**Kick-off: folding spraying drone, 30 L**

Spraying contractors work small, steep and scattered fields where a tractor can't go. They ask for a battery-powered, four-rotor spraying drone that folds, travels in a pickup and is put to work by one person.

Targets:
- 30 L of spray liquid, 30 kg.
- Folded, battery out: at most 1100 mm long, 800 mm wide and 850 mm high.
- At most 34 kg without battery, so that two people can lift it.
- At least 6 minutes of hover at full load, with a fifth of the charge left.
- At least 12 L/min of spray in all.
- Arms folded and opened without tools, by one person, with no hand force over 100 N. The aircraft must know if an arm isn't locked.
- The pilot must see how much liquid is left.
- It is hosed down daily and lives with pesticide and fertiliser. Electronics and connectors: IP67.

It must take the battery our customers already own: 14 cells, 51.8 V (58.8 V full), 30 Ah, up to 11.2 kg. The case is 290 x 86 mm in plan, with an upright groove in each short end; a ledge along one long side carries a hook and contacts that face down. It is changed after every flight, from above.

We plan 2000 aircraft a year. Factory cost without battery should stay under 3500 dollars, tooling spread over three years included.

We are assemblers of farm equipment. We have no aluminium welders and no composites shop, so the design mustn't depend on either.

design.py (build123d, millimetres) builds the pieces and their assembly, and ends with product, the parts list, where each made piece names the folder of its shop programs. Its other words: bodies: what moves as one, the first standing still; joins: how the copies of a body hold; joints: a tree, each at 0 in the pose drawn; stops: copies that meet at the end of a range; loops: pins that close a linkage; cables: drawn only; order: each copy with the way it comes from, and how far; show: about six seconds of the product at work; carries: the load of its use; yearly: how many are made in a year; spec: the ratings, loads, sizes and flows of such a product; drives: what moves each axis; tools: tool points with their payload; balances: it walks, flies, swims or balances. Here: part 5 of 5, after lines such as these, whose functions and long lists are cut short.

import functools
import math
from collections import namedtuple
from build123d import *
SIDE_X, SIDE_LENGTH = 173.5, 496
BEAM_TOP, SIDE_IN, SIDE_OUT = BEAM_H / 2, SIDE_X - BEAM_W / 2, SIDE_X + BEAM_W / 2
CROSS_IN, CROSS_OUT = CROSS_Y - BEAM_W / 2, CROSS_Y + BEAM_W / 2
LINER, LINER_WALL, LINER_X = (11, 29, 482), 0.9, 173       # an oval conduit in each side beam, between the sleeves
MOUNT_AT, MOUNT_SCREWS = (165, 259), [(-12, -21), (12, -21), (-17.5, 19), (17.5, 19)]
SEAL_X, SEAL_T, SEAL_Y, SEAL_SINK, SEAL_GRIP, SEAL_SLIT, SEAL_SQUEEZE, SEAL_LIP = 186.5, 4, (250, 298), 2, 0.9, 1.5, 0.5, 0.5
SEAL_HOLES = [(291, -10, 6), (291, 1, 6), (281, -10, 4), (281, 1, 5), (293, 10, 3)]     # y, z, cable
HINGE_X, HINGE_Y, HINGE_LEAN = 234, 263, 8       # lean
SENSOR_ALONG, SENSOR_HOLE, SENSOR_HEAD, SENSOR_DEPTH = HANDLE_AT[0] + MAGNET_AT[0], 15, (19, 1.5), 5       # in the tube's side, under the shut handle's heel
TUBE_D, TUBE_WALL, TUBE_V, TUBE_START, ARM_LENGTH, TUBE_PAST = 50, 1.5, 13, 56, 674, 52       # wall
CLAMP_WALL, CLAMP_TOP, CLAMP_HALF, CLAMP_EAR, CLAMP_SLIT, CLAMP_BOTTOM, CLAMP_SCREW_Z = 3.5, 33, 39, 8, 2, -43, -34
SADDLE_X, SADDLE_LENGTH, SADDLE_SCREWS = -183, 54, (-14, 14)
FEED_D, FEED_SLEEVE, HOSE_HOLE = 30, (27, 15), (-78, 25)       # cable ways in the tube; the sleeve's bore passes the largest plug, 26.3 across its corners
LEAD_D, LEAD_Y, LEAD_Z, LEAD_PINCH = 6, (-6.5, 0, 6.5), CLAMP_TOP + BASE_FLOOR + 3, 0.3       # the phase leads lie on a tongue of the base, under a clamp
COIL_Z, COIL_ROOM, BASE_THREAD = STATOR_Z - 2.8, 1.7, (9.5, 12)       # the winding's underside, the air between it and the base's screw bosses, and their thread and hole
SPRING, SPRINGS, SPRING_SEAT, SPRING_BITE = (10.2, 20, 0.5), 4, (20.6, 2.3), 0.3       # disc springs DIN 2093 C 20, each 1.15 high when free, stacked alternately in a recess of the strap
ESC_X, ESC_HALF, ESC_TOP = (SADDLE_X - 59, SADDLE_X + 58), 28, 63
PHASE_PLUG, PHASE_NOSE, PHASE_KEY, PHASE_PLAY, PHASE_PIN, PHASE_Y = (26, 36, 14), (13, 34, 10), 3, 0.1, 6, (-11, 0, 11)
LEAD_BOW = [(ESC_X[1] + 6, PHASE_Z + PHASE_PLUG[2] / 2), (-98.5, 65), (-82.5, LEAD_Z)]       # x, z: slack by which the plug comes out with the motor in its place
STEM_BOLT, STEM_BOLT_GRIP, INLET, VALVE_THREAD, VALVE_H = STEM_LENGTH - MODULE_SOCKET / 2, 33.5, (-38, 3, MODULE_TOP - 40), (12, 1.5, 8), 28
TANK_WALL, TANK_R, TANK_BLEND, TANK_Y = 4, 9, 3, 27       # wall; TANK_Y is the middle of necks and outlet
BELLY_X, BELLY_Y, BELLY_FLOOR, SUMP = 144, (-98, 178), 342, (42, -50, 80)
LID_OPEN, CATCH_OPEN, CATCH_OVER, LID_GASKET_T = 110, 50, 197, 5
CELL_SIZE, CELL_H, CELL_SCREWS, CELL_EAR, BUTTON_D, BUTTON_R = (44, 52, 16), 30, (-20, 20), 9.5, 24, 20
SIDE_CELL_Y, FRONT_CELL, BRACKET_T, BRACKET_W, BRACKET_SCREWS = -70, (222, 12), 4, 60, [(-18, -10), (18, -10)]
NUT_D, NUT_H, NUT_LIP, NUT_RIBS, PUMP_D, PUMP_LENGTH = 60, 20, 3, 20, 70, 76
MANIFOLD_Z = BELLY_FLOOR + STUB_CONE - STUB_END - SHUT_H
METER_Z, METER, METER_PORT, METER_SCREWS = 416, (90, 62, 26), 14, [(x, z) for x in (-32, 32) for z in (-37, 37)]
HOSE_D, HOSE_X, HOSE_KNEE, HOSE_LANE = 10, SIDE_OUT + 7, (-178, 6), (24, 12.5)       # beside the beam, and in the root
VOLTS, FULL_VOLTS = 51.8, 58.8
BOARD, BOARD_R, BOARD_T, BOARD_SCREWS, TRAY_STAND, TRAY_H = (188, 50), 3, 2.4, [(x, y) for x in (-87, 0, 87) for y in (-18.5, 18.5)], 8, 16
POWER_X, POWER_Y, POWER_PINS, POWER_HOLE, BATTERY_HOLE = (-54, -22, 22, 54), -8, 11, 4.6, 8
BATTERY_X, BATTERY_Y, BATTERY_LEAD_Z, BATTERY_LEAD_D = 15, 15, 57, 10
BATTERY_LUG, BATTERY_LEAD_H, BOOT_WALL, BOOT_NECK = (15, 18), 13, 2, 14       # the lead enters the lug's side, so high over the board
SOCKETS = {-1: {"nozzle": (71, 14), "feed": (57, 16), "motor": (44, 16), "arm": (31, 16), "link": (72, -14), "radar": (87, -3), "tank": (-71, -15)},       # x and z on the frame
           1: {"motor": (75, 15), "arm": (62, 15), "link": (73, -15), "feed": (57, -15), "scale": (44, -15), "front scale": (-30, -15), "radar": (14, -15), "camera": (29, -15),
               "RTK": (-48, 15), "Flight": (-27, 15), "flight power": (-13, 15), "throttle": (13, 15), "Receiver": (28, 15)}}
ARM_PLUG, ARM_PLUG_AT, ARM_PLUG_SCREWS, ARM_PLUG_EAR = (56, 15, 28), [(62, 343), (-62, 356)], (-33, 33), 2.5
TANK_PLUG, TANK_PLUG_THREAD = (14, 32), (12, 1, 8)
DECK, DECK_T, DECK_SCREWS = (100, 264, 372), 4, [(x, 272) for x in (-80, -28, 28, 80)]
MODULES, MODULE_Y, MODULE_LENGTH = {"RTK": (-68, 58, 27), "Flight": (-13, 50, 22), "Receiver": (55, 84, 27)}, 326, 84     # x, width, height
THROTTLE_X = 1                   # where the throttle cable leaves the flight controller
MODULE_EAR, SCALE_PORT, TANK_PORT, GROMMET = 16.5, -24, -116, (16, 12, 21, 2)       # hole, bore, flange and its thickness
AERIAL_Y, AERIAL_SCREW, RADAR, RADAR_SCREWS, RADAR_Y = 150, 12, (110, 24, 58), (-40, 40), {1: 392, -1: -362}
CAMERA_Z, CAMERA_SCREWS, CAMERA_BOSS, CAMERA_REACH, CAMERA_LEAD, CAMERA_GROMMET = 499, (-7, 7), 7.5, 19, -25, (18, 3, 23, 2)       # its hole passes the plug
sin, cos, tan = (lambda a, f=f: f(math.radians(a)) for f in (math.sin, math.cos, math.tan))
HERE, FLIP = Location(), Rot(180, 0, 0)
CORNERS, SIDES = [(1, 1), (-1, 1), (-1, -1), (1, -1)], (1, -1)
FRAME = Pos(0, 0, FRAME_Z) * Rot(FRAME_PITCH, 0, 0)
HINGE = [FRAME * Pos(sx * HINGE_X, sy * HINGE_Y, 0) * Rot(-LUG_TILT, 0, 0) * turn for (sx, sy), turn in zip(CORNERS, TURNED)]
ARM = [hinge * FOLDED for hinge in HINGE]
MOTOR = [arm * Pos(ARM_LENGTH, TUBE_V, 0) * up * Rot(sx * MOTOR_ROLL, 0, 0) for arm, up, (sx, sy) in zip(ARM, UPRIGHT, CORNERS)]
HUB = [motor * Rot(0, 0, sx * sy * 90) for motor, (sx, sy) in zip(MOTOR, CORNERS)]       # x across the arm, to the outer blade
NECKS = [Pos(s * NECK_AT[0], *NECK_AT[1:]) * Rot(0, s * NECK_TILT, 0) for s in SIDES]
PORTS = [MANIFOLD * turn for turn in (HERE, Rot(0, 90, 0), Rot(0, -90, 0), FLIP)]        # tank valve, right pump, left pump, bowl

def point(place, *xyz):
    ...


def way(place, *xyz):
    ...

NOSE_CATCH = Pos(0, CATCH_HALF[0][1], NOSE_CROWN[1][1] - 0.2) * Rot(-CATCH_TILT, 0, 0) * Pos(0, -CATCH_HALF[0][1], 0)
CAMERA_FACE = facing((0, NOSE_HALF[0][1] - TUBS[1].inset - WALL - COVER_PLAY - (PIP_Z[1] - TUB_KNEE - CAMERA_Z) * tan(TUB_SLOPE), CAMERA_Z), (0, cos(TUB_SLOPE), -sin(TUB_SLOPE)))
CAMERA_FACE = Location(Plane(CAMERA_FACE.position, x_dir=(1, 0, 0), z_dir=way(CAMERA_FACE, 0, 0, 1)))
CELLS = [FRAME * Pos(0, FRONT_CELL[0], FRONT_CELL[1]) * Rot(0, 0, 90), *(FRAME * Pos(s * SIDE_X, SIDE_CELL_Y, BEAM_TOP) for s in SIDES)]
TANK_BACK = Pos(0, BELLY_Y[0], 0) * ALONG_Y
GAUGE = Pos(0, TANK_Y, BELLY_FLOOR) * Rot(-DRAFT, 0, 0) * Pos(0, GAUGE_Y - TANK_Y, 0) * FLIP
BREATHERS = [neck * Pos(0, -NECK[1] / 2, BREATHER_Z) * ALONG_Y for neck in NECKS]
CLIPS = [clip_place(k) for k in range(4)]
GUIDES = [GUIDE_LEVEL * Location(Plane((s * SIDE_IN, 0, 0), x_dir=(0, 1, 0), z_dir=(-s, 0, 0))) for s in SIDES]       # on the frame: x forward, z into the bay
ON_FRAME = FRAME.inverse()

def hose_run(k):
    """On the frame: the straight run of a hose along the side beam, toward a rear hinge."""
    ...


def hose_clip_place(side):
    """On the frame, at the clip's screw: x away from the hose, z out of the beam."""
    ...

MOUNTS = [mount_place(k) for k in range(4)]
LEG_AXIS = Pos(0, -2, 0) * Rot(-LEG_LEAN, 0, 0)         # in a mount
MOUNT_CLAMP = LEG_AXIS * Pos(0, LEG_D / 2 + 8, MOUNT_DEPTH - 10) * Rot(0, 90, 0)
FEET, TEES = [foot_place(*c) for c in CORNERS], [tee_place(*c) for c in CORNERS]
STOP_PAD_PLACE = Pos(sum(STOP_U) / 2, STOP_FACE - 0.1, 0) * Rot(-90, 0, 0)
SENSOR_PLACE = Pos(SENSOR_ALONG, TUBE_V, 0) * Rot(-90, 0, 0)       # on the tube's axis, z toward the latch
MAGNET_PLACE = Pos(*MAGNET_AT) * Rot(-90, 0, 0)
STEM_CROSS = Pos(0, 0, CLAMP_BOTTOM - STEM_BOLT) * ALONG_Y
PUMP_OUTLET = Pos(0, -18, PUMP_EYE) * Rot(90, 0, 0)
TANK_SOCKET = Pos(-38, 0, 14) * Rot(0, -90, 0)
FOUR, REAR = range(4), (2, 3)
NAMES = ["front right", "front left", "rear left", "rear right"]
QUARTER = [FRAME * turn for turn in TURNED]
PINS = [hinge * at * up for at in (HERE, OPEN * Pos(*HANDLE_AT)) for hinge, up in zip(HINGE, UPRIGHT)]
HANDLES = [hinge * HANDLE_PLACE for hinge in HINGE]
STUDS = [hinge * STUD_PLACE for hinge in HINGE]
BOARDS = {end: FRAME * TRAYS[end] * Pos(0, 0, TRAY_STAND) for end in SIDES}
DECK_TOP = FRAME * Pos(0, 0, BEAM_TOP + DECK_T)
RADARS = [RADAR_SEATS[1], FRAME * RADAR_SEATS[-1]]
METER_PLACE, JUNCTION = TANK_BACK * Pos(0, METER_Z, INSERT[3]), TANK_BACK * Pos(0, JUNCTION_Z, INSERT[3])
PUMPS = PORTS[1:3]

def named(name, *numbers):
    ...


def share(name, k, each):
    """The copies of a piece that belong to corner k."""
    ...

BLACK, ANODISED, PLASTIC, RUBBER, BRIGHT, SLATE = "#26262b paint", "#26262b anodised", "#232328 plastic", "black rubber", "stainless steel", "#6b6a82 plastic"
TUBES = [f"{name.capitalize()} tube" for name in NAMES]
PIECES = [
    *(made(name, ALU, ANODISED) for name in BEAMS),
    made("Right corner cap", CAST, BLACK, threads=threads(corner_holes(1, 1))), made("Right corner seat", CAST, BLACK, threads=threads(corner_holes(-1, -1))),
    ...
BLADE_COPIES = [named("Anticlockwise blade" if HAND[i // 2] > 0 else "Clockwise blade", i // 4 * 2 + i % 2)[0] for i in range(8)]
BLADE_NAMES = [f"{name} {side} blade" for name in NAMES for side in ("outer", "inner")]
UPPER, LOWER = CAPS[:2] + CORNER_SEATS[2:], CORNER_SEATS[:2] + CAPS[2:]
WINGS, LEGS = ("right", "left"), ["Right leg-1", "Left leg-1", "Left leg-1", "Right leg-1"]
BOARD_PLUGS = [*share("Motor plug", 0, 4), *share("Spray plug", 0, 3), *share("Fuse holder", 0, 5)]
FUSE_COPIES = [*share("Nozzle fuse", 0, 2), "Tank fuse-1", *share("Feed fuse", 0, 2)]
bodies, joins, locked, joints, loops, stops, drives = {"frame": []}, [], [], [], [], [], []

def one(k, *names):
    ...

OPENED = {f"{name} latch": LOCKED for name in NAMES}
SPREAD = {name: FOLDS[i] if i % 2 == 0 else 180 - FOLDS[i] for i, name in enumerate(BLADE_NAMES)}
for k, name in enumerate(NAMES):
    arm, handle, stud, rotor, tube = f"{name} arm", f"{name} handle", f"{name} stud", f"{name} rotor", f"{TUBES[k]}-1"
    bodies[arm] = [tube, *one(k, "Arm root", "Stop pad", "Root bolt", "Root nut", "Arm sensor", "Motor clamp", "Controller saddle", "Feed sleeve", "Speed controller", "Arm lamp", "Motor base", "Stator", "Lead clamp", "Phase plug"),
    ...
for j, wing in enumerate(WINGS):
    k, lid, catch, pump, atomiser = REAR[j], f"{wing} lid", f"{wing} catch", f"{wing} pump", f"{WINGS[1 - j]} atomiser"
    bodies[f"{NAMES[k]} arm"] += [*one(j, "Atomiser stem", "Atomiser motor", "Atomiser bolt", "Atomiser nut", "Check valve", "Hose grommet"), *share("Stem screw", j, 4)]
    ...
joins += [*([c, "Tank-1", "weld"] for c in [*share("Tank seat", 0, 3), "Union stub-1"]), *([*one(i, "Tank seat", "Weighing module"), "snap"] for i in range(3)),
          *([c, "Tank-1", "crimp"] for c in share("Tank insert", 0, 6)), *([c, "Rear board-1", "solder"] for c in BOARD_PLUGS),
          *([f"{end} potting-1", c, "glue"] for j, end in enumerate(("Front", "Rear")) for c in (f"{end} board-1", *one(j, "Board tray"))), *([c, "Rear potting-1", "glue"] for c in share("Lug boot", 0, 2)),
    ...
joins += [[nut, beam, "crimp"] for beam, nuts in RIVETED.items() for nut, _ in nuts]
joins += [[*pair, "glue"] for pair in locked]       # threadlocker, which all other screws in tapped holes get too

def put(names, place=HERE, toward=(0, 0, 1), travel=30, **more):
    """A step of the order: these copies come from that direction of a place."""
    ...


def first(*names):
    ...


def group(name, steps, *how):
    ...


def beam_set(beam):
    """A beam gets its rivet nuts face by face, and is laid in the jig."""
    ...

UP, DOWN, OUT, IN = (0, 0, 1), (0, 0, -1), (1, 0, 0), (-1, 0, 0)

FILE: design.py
# The frame is pinned and bolted up in a jig, with dummy pins in the hinges; the leads in the side beams are laid, with their conduits and plugs on, before the sleeves go in.
# Hinge spacers are picked in steps of 0.1 for the play. Each stud is set until its handle opens with 30 N.
order = [first(LOWER[0]), *beam_set("Right side beam"), *beam_set("Front cross beam"), *beam_set("Left side beam"), put(LOWER[1], HINGE[0], DOWN, 80),
         put(LOWER[2], HINGE[0], DOWN, 80), put(LOWER[3], HINGE[0], DOWN, 80), *beam_set("Rear cross beam"), put(share("Beam liner", 0, 2), FRAME, (0, 1, 0), 540),
         *(put(one(k, "Liner bush"), QUARTER[k], (0, 1, 0), 25) for k in FOUR), put(share("Beam sleeve", 0, 32), FRAME, UP, 65),
         put(UPPER, FRAME, UP, 90), put(share("Corner pin", 0, 8), FRAME, UP, 80), put(share("Corner bolt", 0, 32), FRAME, UP, 90), put(share("Corner nut", 0, 32), FRAME, DOWN), put(share("Beam grommet", 0, 3), FRAME, UP, 15)]
for j, (end, name) in enumerate(zip(SIDES, ("Front", "Rear"))):
    board = [put("Front board-1", BOARDS[1])] if end > 0 else group("power board", [first("Rear board-1"), put(BOARD_PLUGS, BOARDS[-1]), put(share("Lug boot", 0, 2), BOARDS[-1])], BOARDS[-1])
    potted = [first(*one(j, "Board tray")), *board, {"put": [f"{name} potting-1"], "in_place": "poured"}]
    order += [*group(f"{name.lower()} potted board", potted, BOARDS[end]), put(share("Board screw", j, 6), BOARDS[end]),
              put(named("Battery guide", j), FRAME * GUIDES[j]), put(share("Guide screw", j, 3), FRAME * GUIDES[j]),
              *(put(copy, FRAME * hose_clip_place(end)) for copy in one(j, "Hose clip", "Hose clip screw"))]
order += [put(FUSE_COPIES, BOARDS[-1]), put(share("Fuse cap", 0, 5), BOARDS[-1]), put("Avionics deck-1", FRAME), put(share("Deck screw", 0, 4), FRAME), put(share("Arm plug", 0, 2), FRAME, DOWN), put(share("Arm plug screw", 0, 4), FRAME, DOWN),
          put(["RTK module-1", "Flight controller-1", "Receiver module-1"], FRAME), put(share("Module screw", 0, 12), FRAME),
          put(share("RTK post", 0, 2), FRAME), put(share("Post screw", 0, 4), FRAME), put(share("Receiver aerial", 0, 2), FRAME, DOWN), put(share("Aerial screw", 0, 2), FRAME, DOWN),
          put("Scale bracket-1", FRAME, (0, -1, 0)), put(share("Scale bracket screw", 0, 2), FRAME, (0, -1, 0)), put(share("Weighing module", 0, 3), FRAME), put(share("Weighing screw", 0, 6), FRAME),
          put(share("Weighing nut", 0, 2), FRAME, DOWN)]
socket = [first("Socket bracket-1"), put("Catch bar-1", FRAME), put("Catch bar screw-1", HERE, OUT), put("Catch bar screw-2", HERE, IN), put(["Battery socket-1", "Socket blades-1"]),
          put(share("Socket screw", 0, 2)), put(share("Socket nut", 0, 2), HERE, DOWN)]
order += [*group("socket set", socket, FRAME), put(share("Socket bracket screw", 0, 4), FRAME)]
for k, name in enumerate(NAMES):
    order += [*group(f"{name} clip", [first(*one(k, "Arm clip")), put(one(k, "Clip pad"), CLIPS[k], OUT)], CLIPS[k], OUT), put(share("Clip screw", k, 2), CLIPS[k], OUT)]
for wing, ends in zip(WINGS, ((0, 3), (1, 2))):
    steps = [first(LEGS[ends[0]]), {"put": named("Foot", *ends), "along": LEGS[ends[0]]}]
    steps += [step for k in ends for step in (put(one(k, "Leg mount"), MOUNTS[k] * LEG_AXIS, DOWN, 60), put(one(k, "Leg clamp screw"), MOUNTS[k] * MOUNT_CLAMP))]
    order += [*group(f"{wing} leg", steps, FRAME, DOWN, 60),
              *({"put": [screw], "path": [tuple(way(MOUNTS[k], *UP) * 22), tuple(way(MOUNTS[k], x, min(y, 0), 10) * 90)]} for k in ends for screw, (x, y) in zip(share("Mount screw", k, 4), MOUNT_SCREWS))]
order += [put(named("Tee half", 2 * k + 1), TEES[k], DOWN) for k in FOUR]
for bar, ends in (("Front crossbar-1", (0, 1)), ("Rear crossbar-1", (3, 2))):
    order += [put(bar, TEES[ends[0]]), put(named("Tee half", *(2 * k for k in ends)), TEES[ends[0]]), put([c for k in ends for c in one(k, "Tee screw", "Tee bolt")], TEES[ends[0]], UP, 50),
              put([c for k in ends for c in share("Tee nut", k, 2)], TEES[ends[0]], DOWN, 15)]
for k in (2, 3, 0, 1):
    name, motor, pin = NAMES[k], MOTOR[k], PINS[k]
    rotor = [first(*one(k, "Motor bell")), put(one(k, "Motor shaft"), motor, UP, 60), put(one(k, "Magnet ring"), motor, DOWN)]
    engine = [first(*one(k, "Motor base")), put(one(2 * k, "Bearing outer ring", "Bearing inner ring"), motor, DOWN), put(one(k, "Bearing spacer"), motor),
              put(one(2 * k + 1, "Bearing outer ring", "Bearing inner ring"), motor), put(one(k, "Stator"), motor),
              {"put": one(k, "Lead clamp"), "path": [tuple(way(motor, *UP) * 3), tuple(way(motor, *IN) * 25)]}, put(share("Lead clamp screw", k, 2), motor),
              *group(f"{name} bell", rotor, motor, UP, 50), put(one(k, "Shaft washer"), motor, DOWN), put(one(k, "Shaft screw"), motor, DOWN)]
    arm = [first(*one(k, "Arm root")), put(one(k, "Stop pad"), ARM[k] * STOP_PAD_PLACE), put(f"{TUBES[k]}-1", motor, OUT, 70), put(one(k, "Root bolt"), pin, UP, 60), put(one(k, "Root nut"), pin, DOWN),
           put(one(k, "Controller saddle"), motor, OUT, TUBE_PAST - SADDLE_X + 40), put(one(k, "Motor clamp"), motor, OUT, 110), put(share("Clamp screw", k, 5), motor, (0, 1, 0)), put(one(k, "Arm lamp"), motor, OUT),
           put(one(k, "Arm sensor"), ARM[k] * SENSOR_PLACE, UP, 10), put(one(k, "Feed sleeve"), motor), put(one(k, "Speed controller"), motor), *group(f"{name} motor", engine, motor), put(share("Seat screw", k, 8), motor, DOWN, 15),
           put(one(k, "Phase plug"), motor, UP, PHASE_NOSE[2] + 1), put(share("Phase plug screw", k, 2), motor)]
    arm += [put(one(k - 2, "Hose grommet"), motor, DOWN, 15)] if k in REAR else []
    order += [*group(f"{name} arm set", arm, CLIPS[k], OUT, 130), put(share("Hinge spacer", k, 2), CLIPS[k], OUT, 90), put(one(k, "Hinge pin"), pin, UP, 85), put(one(k, "Pin cap"), pin, DOWN, 8), put(one(k, "Pin screw"), pin, DOWN, 15),
              put(one(k, "Long latch pin"), pin), put(one(k, "Latch stud"), STUDS[k], OUT, 15),
              *group(f"{name} latch set", [first(*one(k, "Latch handle")), put(one(k, "Magnet"), HANDLES[k] * MAGNET_PLACE, DOWN, 10), put(one(k, "Short latch pin"), pin)], STUDS[k], OUT, 60), put(one(k + 4, "Hinge pin"), pin, UP, 85),
              put(one(k + 4, "Pin cap"), pin, DOWN, 8), put(one(k + 4, "Pin screw"), pin, DOWN, 15), put(one(k, "Stud screw"), STUDS[k], OUT, 14), put(one(k, "Cable seal"), QUARTER[k], (0, 1, 0), 60)]
for j, k in enumerate(REAR):
    module = [first(*one(j, "Atomiser motor", "Atomiser spindle")), put(one(j, "Atomiser disc"), MOTOR[k], DOWN), put(one(j, "Disc screw"), MOTOR[k], DOWN), put(one(j, "Check valve"), MOTOR[k])]
    order += [put(one(j, "Atomiser stem"), MOTOR[k], DOWN), put(share("Stem screw", j, 4), MOTOR[k], DOWN, 20), *group(f"{NAMES[k]} nozzle", module, MOTOR[k], DOWN, 20),
              put(one(j, "Atomiser bolt"), MOTOR[k] * STEM_CROSS, UP, 42), put(one(j, "Atomiser nut"), MOTOR[k] * STEM_CROSS, DOWN, 10)]
chin = [first("Front lower cover-1"), put("Radar-1", HERE, DOWN), put(share("Radar screw", 0, 2)), put("Camera bracket-1", CAMERA_FACE), put(share("Camera bracket screw", 0, 2), CAMERA_FACE, DOWN, 10),
        put("Camera-1", CAMERA_FACE), put("Camera bolt-1", HERE, OUT, 40), put("Camera nut-1", HERE, IN), put("Camera grommet-1", CAMERA_FACE, UP, 8)]
order += [*group("chin", chin, HERE, (0, 1, -0.3), 100), *group("tail tray", [first("Rear lower cover-1"), put("Radar-2", HERE, DOWN), put(share("Radar screw", 1, 2))], FRAME, DOWN, 100),
          put(share("Cover screw", 0, 4), FRAME, DOWN, 20), put("Rear cover-1", FRAME, UP, 60),
          *group("nose", [first("Front cover-1"), put("Cover grip-1", NOSE_CATCH), put(share("Grip screw", 0, 2), NOSE_CATCH, DOWN)], HERE, UP, 140)]
to_neck = [way(GAUGE, *DOWN) * 160, point(NECKS[0], 0, 0, -220) - point(GAUGE, 0, 0, -160), way(NECKS[0], *UP) * 240]       # the gauge's nut goes in through a mouth
tank = [first("Tank-1"), put(share("Tank seat", 0, 3), HERE, DOWN), put(share("Tank insert", 0, 6), TANK_BACK), put(["Flow meter-1", "Junction box-1"], TANK_BACK), put(share("Meter screw", 0, 6), TANK_BACK),
        *group("probe", [first("Level gauge-1"), put("Gauge ring-1", GAUGE, DOWN, 160)], GAUGE, UP, 160), {"put": ["Gauge nut-1"], "path": [tuple(move) for move in to_neck]},
        *group("outlet", [first("Union nut-1"), put("Union stub-1", HERE, DOWN, 40)], HERE, DOWN), put("Union gasket-1", HERE, DOWN), put("Tank valve-1", HERE, DOWN), put("Union gasket-5", HERE, DOWN), put("Manifold-1", HERE, DOWN),
        put("Suction filter-1", PORTS[3], UP, 110), put("Union gasket-4", PORTS[3]), put("Sediment bowl-1", PORTS[3]), put("Union nut-4", PORTS[3], UP, 40)]
for j, (wing, neck, port) in enumerate(zip(WINGS, NECKS, PUMPS)):
    pump = [first(*one(j + 1, "Union nut")), put(one(j + 1, "Union stub"), port, DOWN, 40), *group(f"{wing} pump body", [first(*one(j, "Pump", "Impeller")), put(one(j, "Pump ring"), port, DOWN, 15)], port)]
    lid = [first(*one(j, "Lid")), put(one(j, "Lid gasket"), neck, DOWN)]
    tank += [put(one(j + 1, "Union gasket"), port), *group(f"{wing} pump set", pump, port), put(one(j, "Breather"), BREATHERS[j], UP, 15), put(one(j, "Neck collar"), neck), put(one(j, "Strainer"), neck, UP, 130), *group(f"{wing} lid set", lid, neck),
             put(one(j, "Lid pin"), neck, (SIDES[j], 0, 0), 65), put(one(j, "Lid catch"), neck, (0, 1, 0)), put(one(j, "Catch pin"), neck, (SIDES[j], 0, 0), 45)]
order += [*group("tank set", tank, HERE, UP, 500), put("Tank plug-1", JUNCTION * TANK_SOCKET, UP, 12), put("Socket cap-1")]
for k in FOUR:
    order += [put(one(k, "Propeller clamp"), HUB[k]), put(share("Propeller screw", k, 4), HUB[k]), put(named("Friction washer", 4 * k, 4 * k + 2), HUB[k]),
              *(step for i in (2 * k + 1, 2 * k) for step in group(BLADE_NAMES[i], [first(*one(i, "Blade eye")), put(BLADE_COPIES[i], HUB[k])], HUB[k], *((OUT, 150) if k in REAR else ()))),
              put(named("Friction washer", 4 * k + 1, 4 * k + 3), HUB[k]), put(share("Blade bush", k, 2), HUB[k]), *(put(share("Blade spring", k, 2 * SPRINGS)[n::SPRINGS], HUB[k]) for n in range(SPRINGS)),
              put(one(k, "Propeller strap"), HUB[k]), put(share("Blade bolt", k, 2), HUB[k])]

# Supply: the 14-cell battery (51.8 V, 58.8 full, 30 Ah, taken out here), whose own switch and protection cut everything, feeds the blade socket and, by two 35 mm2 leads, the rear board.
#   The leads' lugs lie under boots that are set in the resin. The five branch fuses are blade fuses under sealing caps; they break 1.5 kA, where a short at a lead's end draws 1.
#   Power rail, 200 A in a full-load hover, 400 A for seconds at full throttle: four motor plugs -> 8 mm2 pairs -> speed controllers -> phase plugs (150 A) -> three 8 mm2 phase leads -> stators.
#     The front pairs run forward in the side beams' liners, cross under the nose and end at the arm plugs. The motors are sensorless and have no brakes; the controllers cap them at 3800 rpm.
#   Spray system, from three spray plugs on the rear board: two atomisers with drivers of their own (10 A, 20 at peak; a 20 A fuse each), and behind a 5 A fuse the tank cable -> junction box
#     -> two pumps with drivers of their own (0.6 A each, 1.3 at peak), flow meter and level gauge.
#   Flight supply: two feeds, each with a 3 A fuse and a side beam of its own, meet through diodes on the front board -> flight controller. Nothing of the spray system hangs on them.
#   12 V, 1 A, from a converter with its own fuse on the front board: RTK and receiver modules.
#   12 V, 1 A, from a second one: camera, both radars, three weighing modules, four arm sensors. Each arm's lamp is fed by its speed controller.
#   Each speed controller gets its throttle as PWM on a core of its own (throttle cable -> front board -> signal cable; to the rear, by the third core of that side's feed).
#     Its PWM and CAN side is isolated from its power minus, so that no motor current returns through the signal cables' ground cores.
#   The flight bus (CAN) joins the flight controller to the RTK and receiver modules and to the speed controllers, for their telemetry and as the throttle's second way.
#   The field bus (CAN) takes all that lies out in the wet: radars, weighing modules and the spray system. Both run at 250 kbit/s, which bears stubs of several metres.
#   The handset's stop disarms all drives. Signal sockets are sealed and latched; those of one size have supply and ground on the same pins.
#   The camera and every sensor have four poles, RTK and receiver six: no sensor's lead fits a socket of the flight bus or of the radios' 12 V.
# Each arm's cables share a sleeve round the hinge pin, and their slack lies in the tube; sleeves, slack and the small plugs aren't drawn
CABLE_BEND, HOSE_BEND, POWER_D = 3.4, 3.05, SEAL_HOLES[0][2]
LANES = [(28, -9), (28, -1), (21, -13), (21, -4), (31, 4.5), HOSE_LANE]       # in a root, by the seal's holes; the last is the hose's
RED, COAX, HOSE = "red rubber", "#3c3c40 rubber", "#d9d9e0 plastic"
cables = []


def spots(place, *points):
    return [point(place, *p) for p in points]


def run(body, d, corners, bend):
    """Straight runs between corners, each bent to a little over three diameters."""
    r, stations = bend * d, [(corners[0], corners[1] - corners[0])]
    for a, b, c in zip(corners, corners[1:], corners[2:]):
        before, after = (b - a).normalized(), (c - b).normalized()
        angle, inward = before.get_angle(after), (after - before * before.dot(after)).normalized()
        centre, steps = b - before * r * tan(angle / 2) + inward * r, math.ceil(angle / 31)
        turns = [angle * i / steps for i in range(steps + 1)] if angle > 8 else [angle / 2]
        stations += [(centre + (before * sin(t) - inward * cos(t)) * r, before * cos(t) + inward * sin(t)) for t in turns]
    return [[body, tuple(at), tuple(heading.normalized())] for at, heading in [*stations, (corners[-1], corners[-1] - corners[-2])]]


def cable(d, corners, finish=RUBBER, body="frame", arm=None, bend=CABLE_BEND):
    """arm: the corner whose hinge it crosses, and its way on from there."""
    cables.append({"d": d, "finish": finish, "through": run(body, d, corners, bend) + (run(f"{NAMES[arm[0]]} arm", d, arm[1], bend) if arm else [])})


def from_socket(end, name, side=1, rise=22, foot=0):
    x, z = SOCKETS[end][name]
    return spots(FRAME, *((side * x, end * (CROSS_OUT + TRAY_STAND + BOARD_T + h), z) for h in (foot, rise)))


def along_arm(k, lane, *on):
    v, z = LANES[lane]
    return k, spots(ARM[k], (12, v, z), (SENSOR_ALONG, v - 1, z), (ARM_LENGTH + SADDLE_X - 170, v - 1, z)) + spots(MOTOR[k], *on)


def to_controller(k, lane, x, y):
    return along_arm(k, lane, (SADDLE_X - 90, y, -1), (SADDLE_X + x, y, -1), (SADDLE_X + x, y, CLAMP_TOP))


def to_seal(k, lane, x):
    y, z, _ = SEAL_HOLES[lane]
    return spots(QUARTER[k], (x, y, z), (SEAL_X + SEAL_T, y, z))


def in_beam(side, z, spread):
    """Forward through a side beam at height z; in the corners it spreads, to pass the arms' leads."""
    return [(side * LINER_X, y, h) for y, h in ((-305, spread), (-270, spread), (-LINER[2] / 2 - 8, z), (LINER[2] / 2 + 8, z), (270, spread), (305, spread))]


PLUG_TOP = CROSS_OUT + TRAY_STAND + BOARD_T + 30
for k, (sx, sy) in enumerate(CORNERS):
    arm, flipped = f"{NAMES[k]} arm", k % 2
    for pole, finish in ((1, RED), (-1, RUBBER)):
        lane, z = int((pole > 0) != flipped), POWER_Y + pole * POWER_PINS / 2
        if sy < 0:
            start = [(sx * POWER_X[3], -PLUG_TOP, z), (sx * POWER_X[3], -PLUG_TOP - 22, z), (sx * 125, -PLUG_TOP - 22, z)]
        else:
            x, level, (middle, across), high = -sx * POWER_X[2], pole * 15.5, ARM_PLUG_AT[k], BEAM_TOP - ARM_PLUG[2] / 2 - 1 + pole * POWER_PINS / 2
            cable(POWER_D, spots(FRAME, (x, -PLUG_TOP, z), (x, -PLUG_TOP - 31, z), (-sx * 128, -PLUG_TOP - 31, level), *in_beam(-sx, pole * 3.2, level),
                                 (-sx * 128, across, high), (middle - sx * ARM_PLUG[0] / 2, across, high)), finish)
            start = [(middle + sx * ARM_PLUG[0] / 2, across, high), (sx * 120, across, high)]
        cable(POWER_D, spots(FRAME, *start) + to_seal(k, lane, 171), finish, arm=to_controller(k, lane, 1, pole * 4))
    level = ON_FRAME * QUARTER[k]
    heights = [point(level, 0, 0, z).Z for _, z, _ in SEAL_HOLES]
    cable(4, from_socket(sy, "motor", sx, 22 if sy > 0 else 28) + spots(FRAME, (sx * 136, sy * 335, heights[2])) + to_seal(k, 2, 160), arm=to_controller(k, 2, -7, 0))
    cable(3, spots(MOTOR[k], (SADDLE_X + 7, 0, CLAMP_TOP), (SADDLE_X + 7, 0, 14), (TUBE_PAST, 0, 14)), body=arm)
    for pole, y in zip(PHASE_Y, LEAD_Y):
        bow = [(x, across, z) for (x, z), across in zip(LEAD_BOW, (pole, pole, y))]
        cable(LEAD_D, spots(MOTOR[k], (ESC_X[1] - 1, *bow[0][1:]), *bow, (-47.5, y, LEAD_Z), (-41.5, y, COIL_Z)), body=arm, bend=HOSE_BEND)
    v = TUBE_V + TUBE_D / 2 - SENSOR_DEPTH + 1
    lead = spots(ARM[k], (12, *LANES[4]), (SENSOR_ALONG - 50, *LANES[4]), (SENSOR_ALONG - 25, v, 1), (SENSOR_ALONG - SENSOR_HOLE / 2, v, 1))
    cable(3, from_socket(sy, "arm", sx, 15 if sy > 0 else 33) + spots(FRAME, (sx * 128, sy * (322 if sy > 0 else 340), heights[4])) + to_seal(k, 4, 160), arm=(k, lead))
    if sy < 0:
        x = HOSE_HOLE[0]
        drop = lambda y, end_y, bottom: [(x - 70, y, 9), (x, y, 9), (x, y, -75), (INLET[0], end_y, -125), (INLET[0], end_y, bottom)]
        cable(5, from_socket(sy, "nozzle", sx, 43, 24) + spots(FRAME, (sx * 132, sy * 345, heights[3])) + to_seal(k, 3, 160), arm=along_arm(k, 3, *drop(-5.5, -11, INLET[2])))
        port, (v, z) = point(METER_PLACE, sx * METER_PORT, METER[1] / 2 + 16, METER[2] / 2), HOSE_LANE
        over = [port, port + Vector(0, 0, 31), Vector(sx * 90, -126, 494), Vector(sx * HOSE_X, -126, 494)]
        cable(HOSE_D, over + spots(FRAME, *hose_run(k)) + spots(HINGE[k], (HOSE_X - HINGE_X, v, z), (-5, v, z)), HOSE, arm=along_arm(k, 5, *drop(INLET[1], INLET[1], INLET[2] + VALVE_H)), bend=HOSE_BEND)
for j, s in enumerate(SIDES):
    x, y, z = s * BATTERY_X, CROSS_OUT + TRAY_STAND + BOARD_T + BATTERY_LEAD_H, BATTERY_LEAD_Z
    cable(BATTERY_LEAD_D, spots(FRAME, (x, -258.5, z), (x, -y, z), (x, -y, BATTERY_Y + BATTERY_LUG[0] / 2)), RED if s < 0 else RUBBER, bend=HOSE_BEND)
    outlet, inlet = point(PUMPS[j] * PUMP_OUTLET, 0, 0, 38), point(METER_PLACE, s * METER_PORT, -METER[1] / 2 - 16, METER[2] / 2)
    cable(12, [outlet, outlet + Vector(0, -36, 0), inlet + Vector(0, 0, -48), inlet], HOSE)
    box = spots(JUNCTION, (s * 32, -9, 8), (s * 32, -20, 8), (s * 62, -46, 8))
    cable(4, box + spots(HERE, (s * 62, box[1].Y, 350), (s * 125, -60, MANIFOLD_Z), (s * 125, TANK_Y - PUMP_D / 2 + 2, MANIFOLD_Z)))
    cable(3, spots(FRAME, (s * SIDE_X, SIDE_CELL_Y + CELL_SIZE[1] / 2, 38), (s * SIDE_X, SCALE_PORT - 9, 38), (s * SIDE_X, SCALE_PORT + 9, 20), (s * LINER_X, LINER[2] / 2, 20), (s * 156, 262, 22), (s * 153, 316, 22), (s * 110, 320, -18))
          + from_socket(1, "scale", s, 13)[::-1], COAX)
    x, width, high = MODULES["Receiver"]
    sma = lambda name, hand, out: (MODULES[name][0] + hand * (MODULES[name][1] / 2 + 10 + out), MODULE_Y - hand * s * 8, BEAM_TOP + DECK_T + MODULES[name][2] / 2)
    across = [(-130, 340, -24), (sma("Receiver", 1, 20)[0], 340, -24)] if s < 0 else [(150, 318, -20), (sma("Receiver", 1, 20)[0], 318, -10)]
    cable(3, spots(FRAME, (s * SIDE_X, AERIAL_Y, -BEAM_TOP), (s * SIDE_X, AERIAL_Y, -18.5), (s * LINER_X, LINER[2] / 2, -20), (s * 156, 262, -24), (s * 156, 298, -24), *across, sma("Receiver", 1, 20), sma("Receiver", 1, 0)), COAX)
    turn = sma("RTK", -1, 14 + 4 * (s < 0))
    cable(3, spots(FRAME, (s * (MOUNT_AT[0] - 19), 278, 52), (turn[0], 278, 52), turn, sma("RTK", -1, 0)), COAX)
    cable(4, from_socket(-1, "feed", s, 40) + spots(FRAME, (s * 125, -347, -23), *in_beam(s, -8.7, -23), (s * 135, 335, -23)) + from_socket(1, "feed", s, 30)[::-1])
    lead = from_socket(s, "radar", 1, 36)
    cable(4, lead + spots(RADARS[j], (0, 0, 26 if s > 0 else 20), (0, 0, 0)))

for name in MODULES:
    cable(4, from_socket(1, name, 1, MODULE_Y - CROSS_OUT - TRAY_STAND - BOARD_T) + spots(DECK_TOP, (SOCKETS[1][name][0], MODULE_Y, 0)))
cable(4, from_socket(1, "flight power", 1, MODULE_Y - CROSS_OUT - TRAY_STAND - BOARD_T) + spots(DECK_TOP, (SOCKETS[1]["Flight"][0] + 4, MODULE_Y, 0)))
cable(4, from_socket(1, "throttle", 1, MODULE_Y - CROSS_OUT - TRAY_STAND - BOARD_T) + spots(DECK_TOP, (THROTTLE_X, MODULE_Y, 0)))
cable(5, from_socket(-1, "link", 1, 38) + spots(FRAME, (125, -345, 14), *in_beam(1, 9.2, 23), (135, 332, 14)) + from_socket(1, "link", 1, 25)[::-1])
cable(5, from_socket(-1, "tank", 1, 43, 24) + spots(FRAME, (-120, -348, 22), (-156, -305, 22), (-156, -262, 22), (-LINER_X, -LINER[2] / 2 - 3, 20), (-SIDE_X, TANK_PORT + 2, 20), (-SIDE_X, TANK_PORT + 2, 57))
      + spots(JUNCTION * TANK_SOCKET, (0, 0, TANK_PLUG[1] + 25), (0, 0, TANK_PLUG[1])))
cable(3, spots(CELLS[0], (0, CELL_SIZE[1] / 2, 8), (0, 45, 8)) + spots(FRAME, (-45, 240, -32), (-45, 322, -32)) + from_socket(1, "front scale", 1, 15)[::-1], COAX)
cable(3, spots(CAMERA_FACE, (0, -12, CAMERA_REACH - 4), (0, CAMERA_LEAD, CAMERA_REACH - 4), (0, CAMERA_LEAD, -25)) + from_socket(1, "camera", 1, 60)[::-1])
cable(4, spots(JUNCTION, (0, -9, 12)) + spots(METER_PLACE, (0, METER[1] / 2, 12)))
probe = point(GAUGE, 0, 0, 18)
cable(3, spots(JUNCTION, (36, 0, 15), (70, 0, 15), (70, -130, 15)) + [Vector(70, -70, 340), probe + Vector(30, 0, -22), probe + Vector(0, 0, -22), probe], COAX)

SPIN = {**{f"{name} rotor": 1440 for name in NAMES}, **{f"{wing} {unit}": 2160 for wing in WINGS for unit in ("pump", "atomiser")}}
product = {
    "name": "Folding 30 L agricultural spraying quadcopter",
    "yearly": 2000,
    "pieces": {name: entry for piece in PIECES for name, entry in piece.items()},
    "bodies": bodies, "joins": joins, "joints": joints, "loops": loops, "stops": stops, "drives": drives, "order": order, "cables": cables,
    "tools": [{"on": "Tank-1", "at": [0, TANK_Y, 540], "payload_kg": 30}],
    "balances": True,
    "carries": [{"on": ["Tank-1"], "newtons": 300}, {"on": share("Battery guide", 0, 2), "newtons": 110}],
    "show": [{"move": {f"{wing} catch": CATCH_OPEN for wing in WINGS}, "seconds": 0.2}, {"move": {f"{wing} lid": LID_OPEN for wing in WINGS}, "seconds": 0.5},
             {"move": {f"{wing} lid": 0 for wing in WINGS}, "seconds": 0.5}, {"move": {f"{wing} catch": 0 for wing in WINGS}, "seconds": 0.2},
             {"move": OPENED, "seconds": 1.8}, {"move": SPREAD, "seconds": 0.9}, {"move": SPIN, "seconds": 2.5, "steady": True}],
    "spec": {"size": [720, 979, 752], "grams": 30500, "volts": VOLTS, "watts": 9640, "ip": 67,
             "flows": [{"of": "water", "bar": 0.5, "in": [0, TANK_Y, BELLY_FLOOR], "out": tuple(point(pump * PUMP_OUTLET, 0, 0, 35)), "bore": 8} for pump in PUMPS]},
}
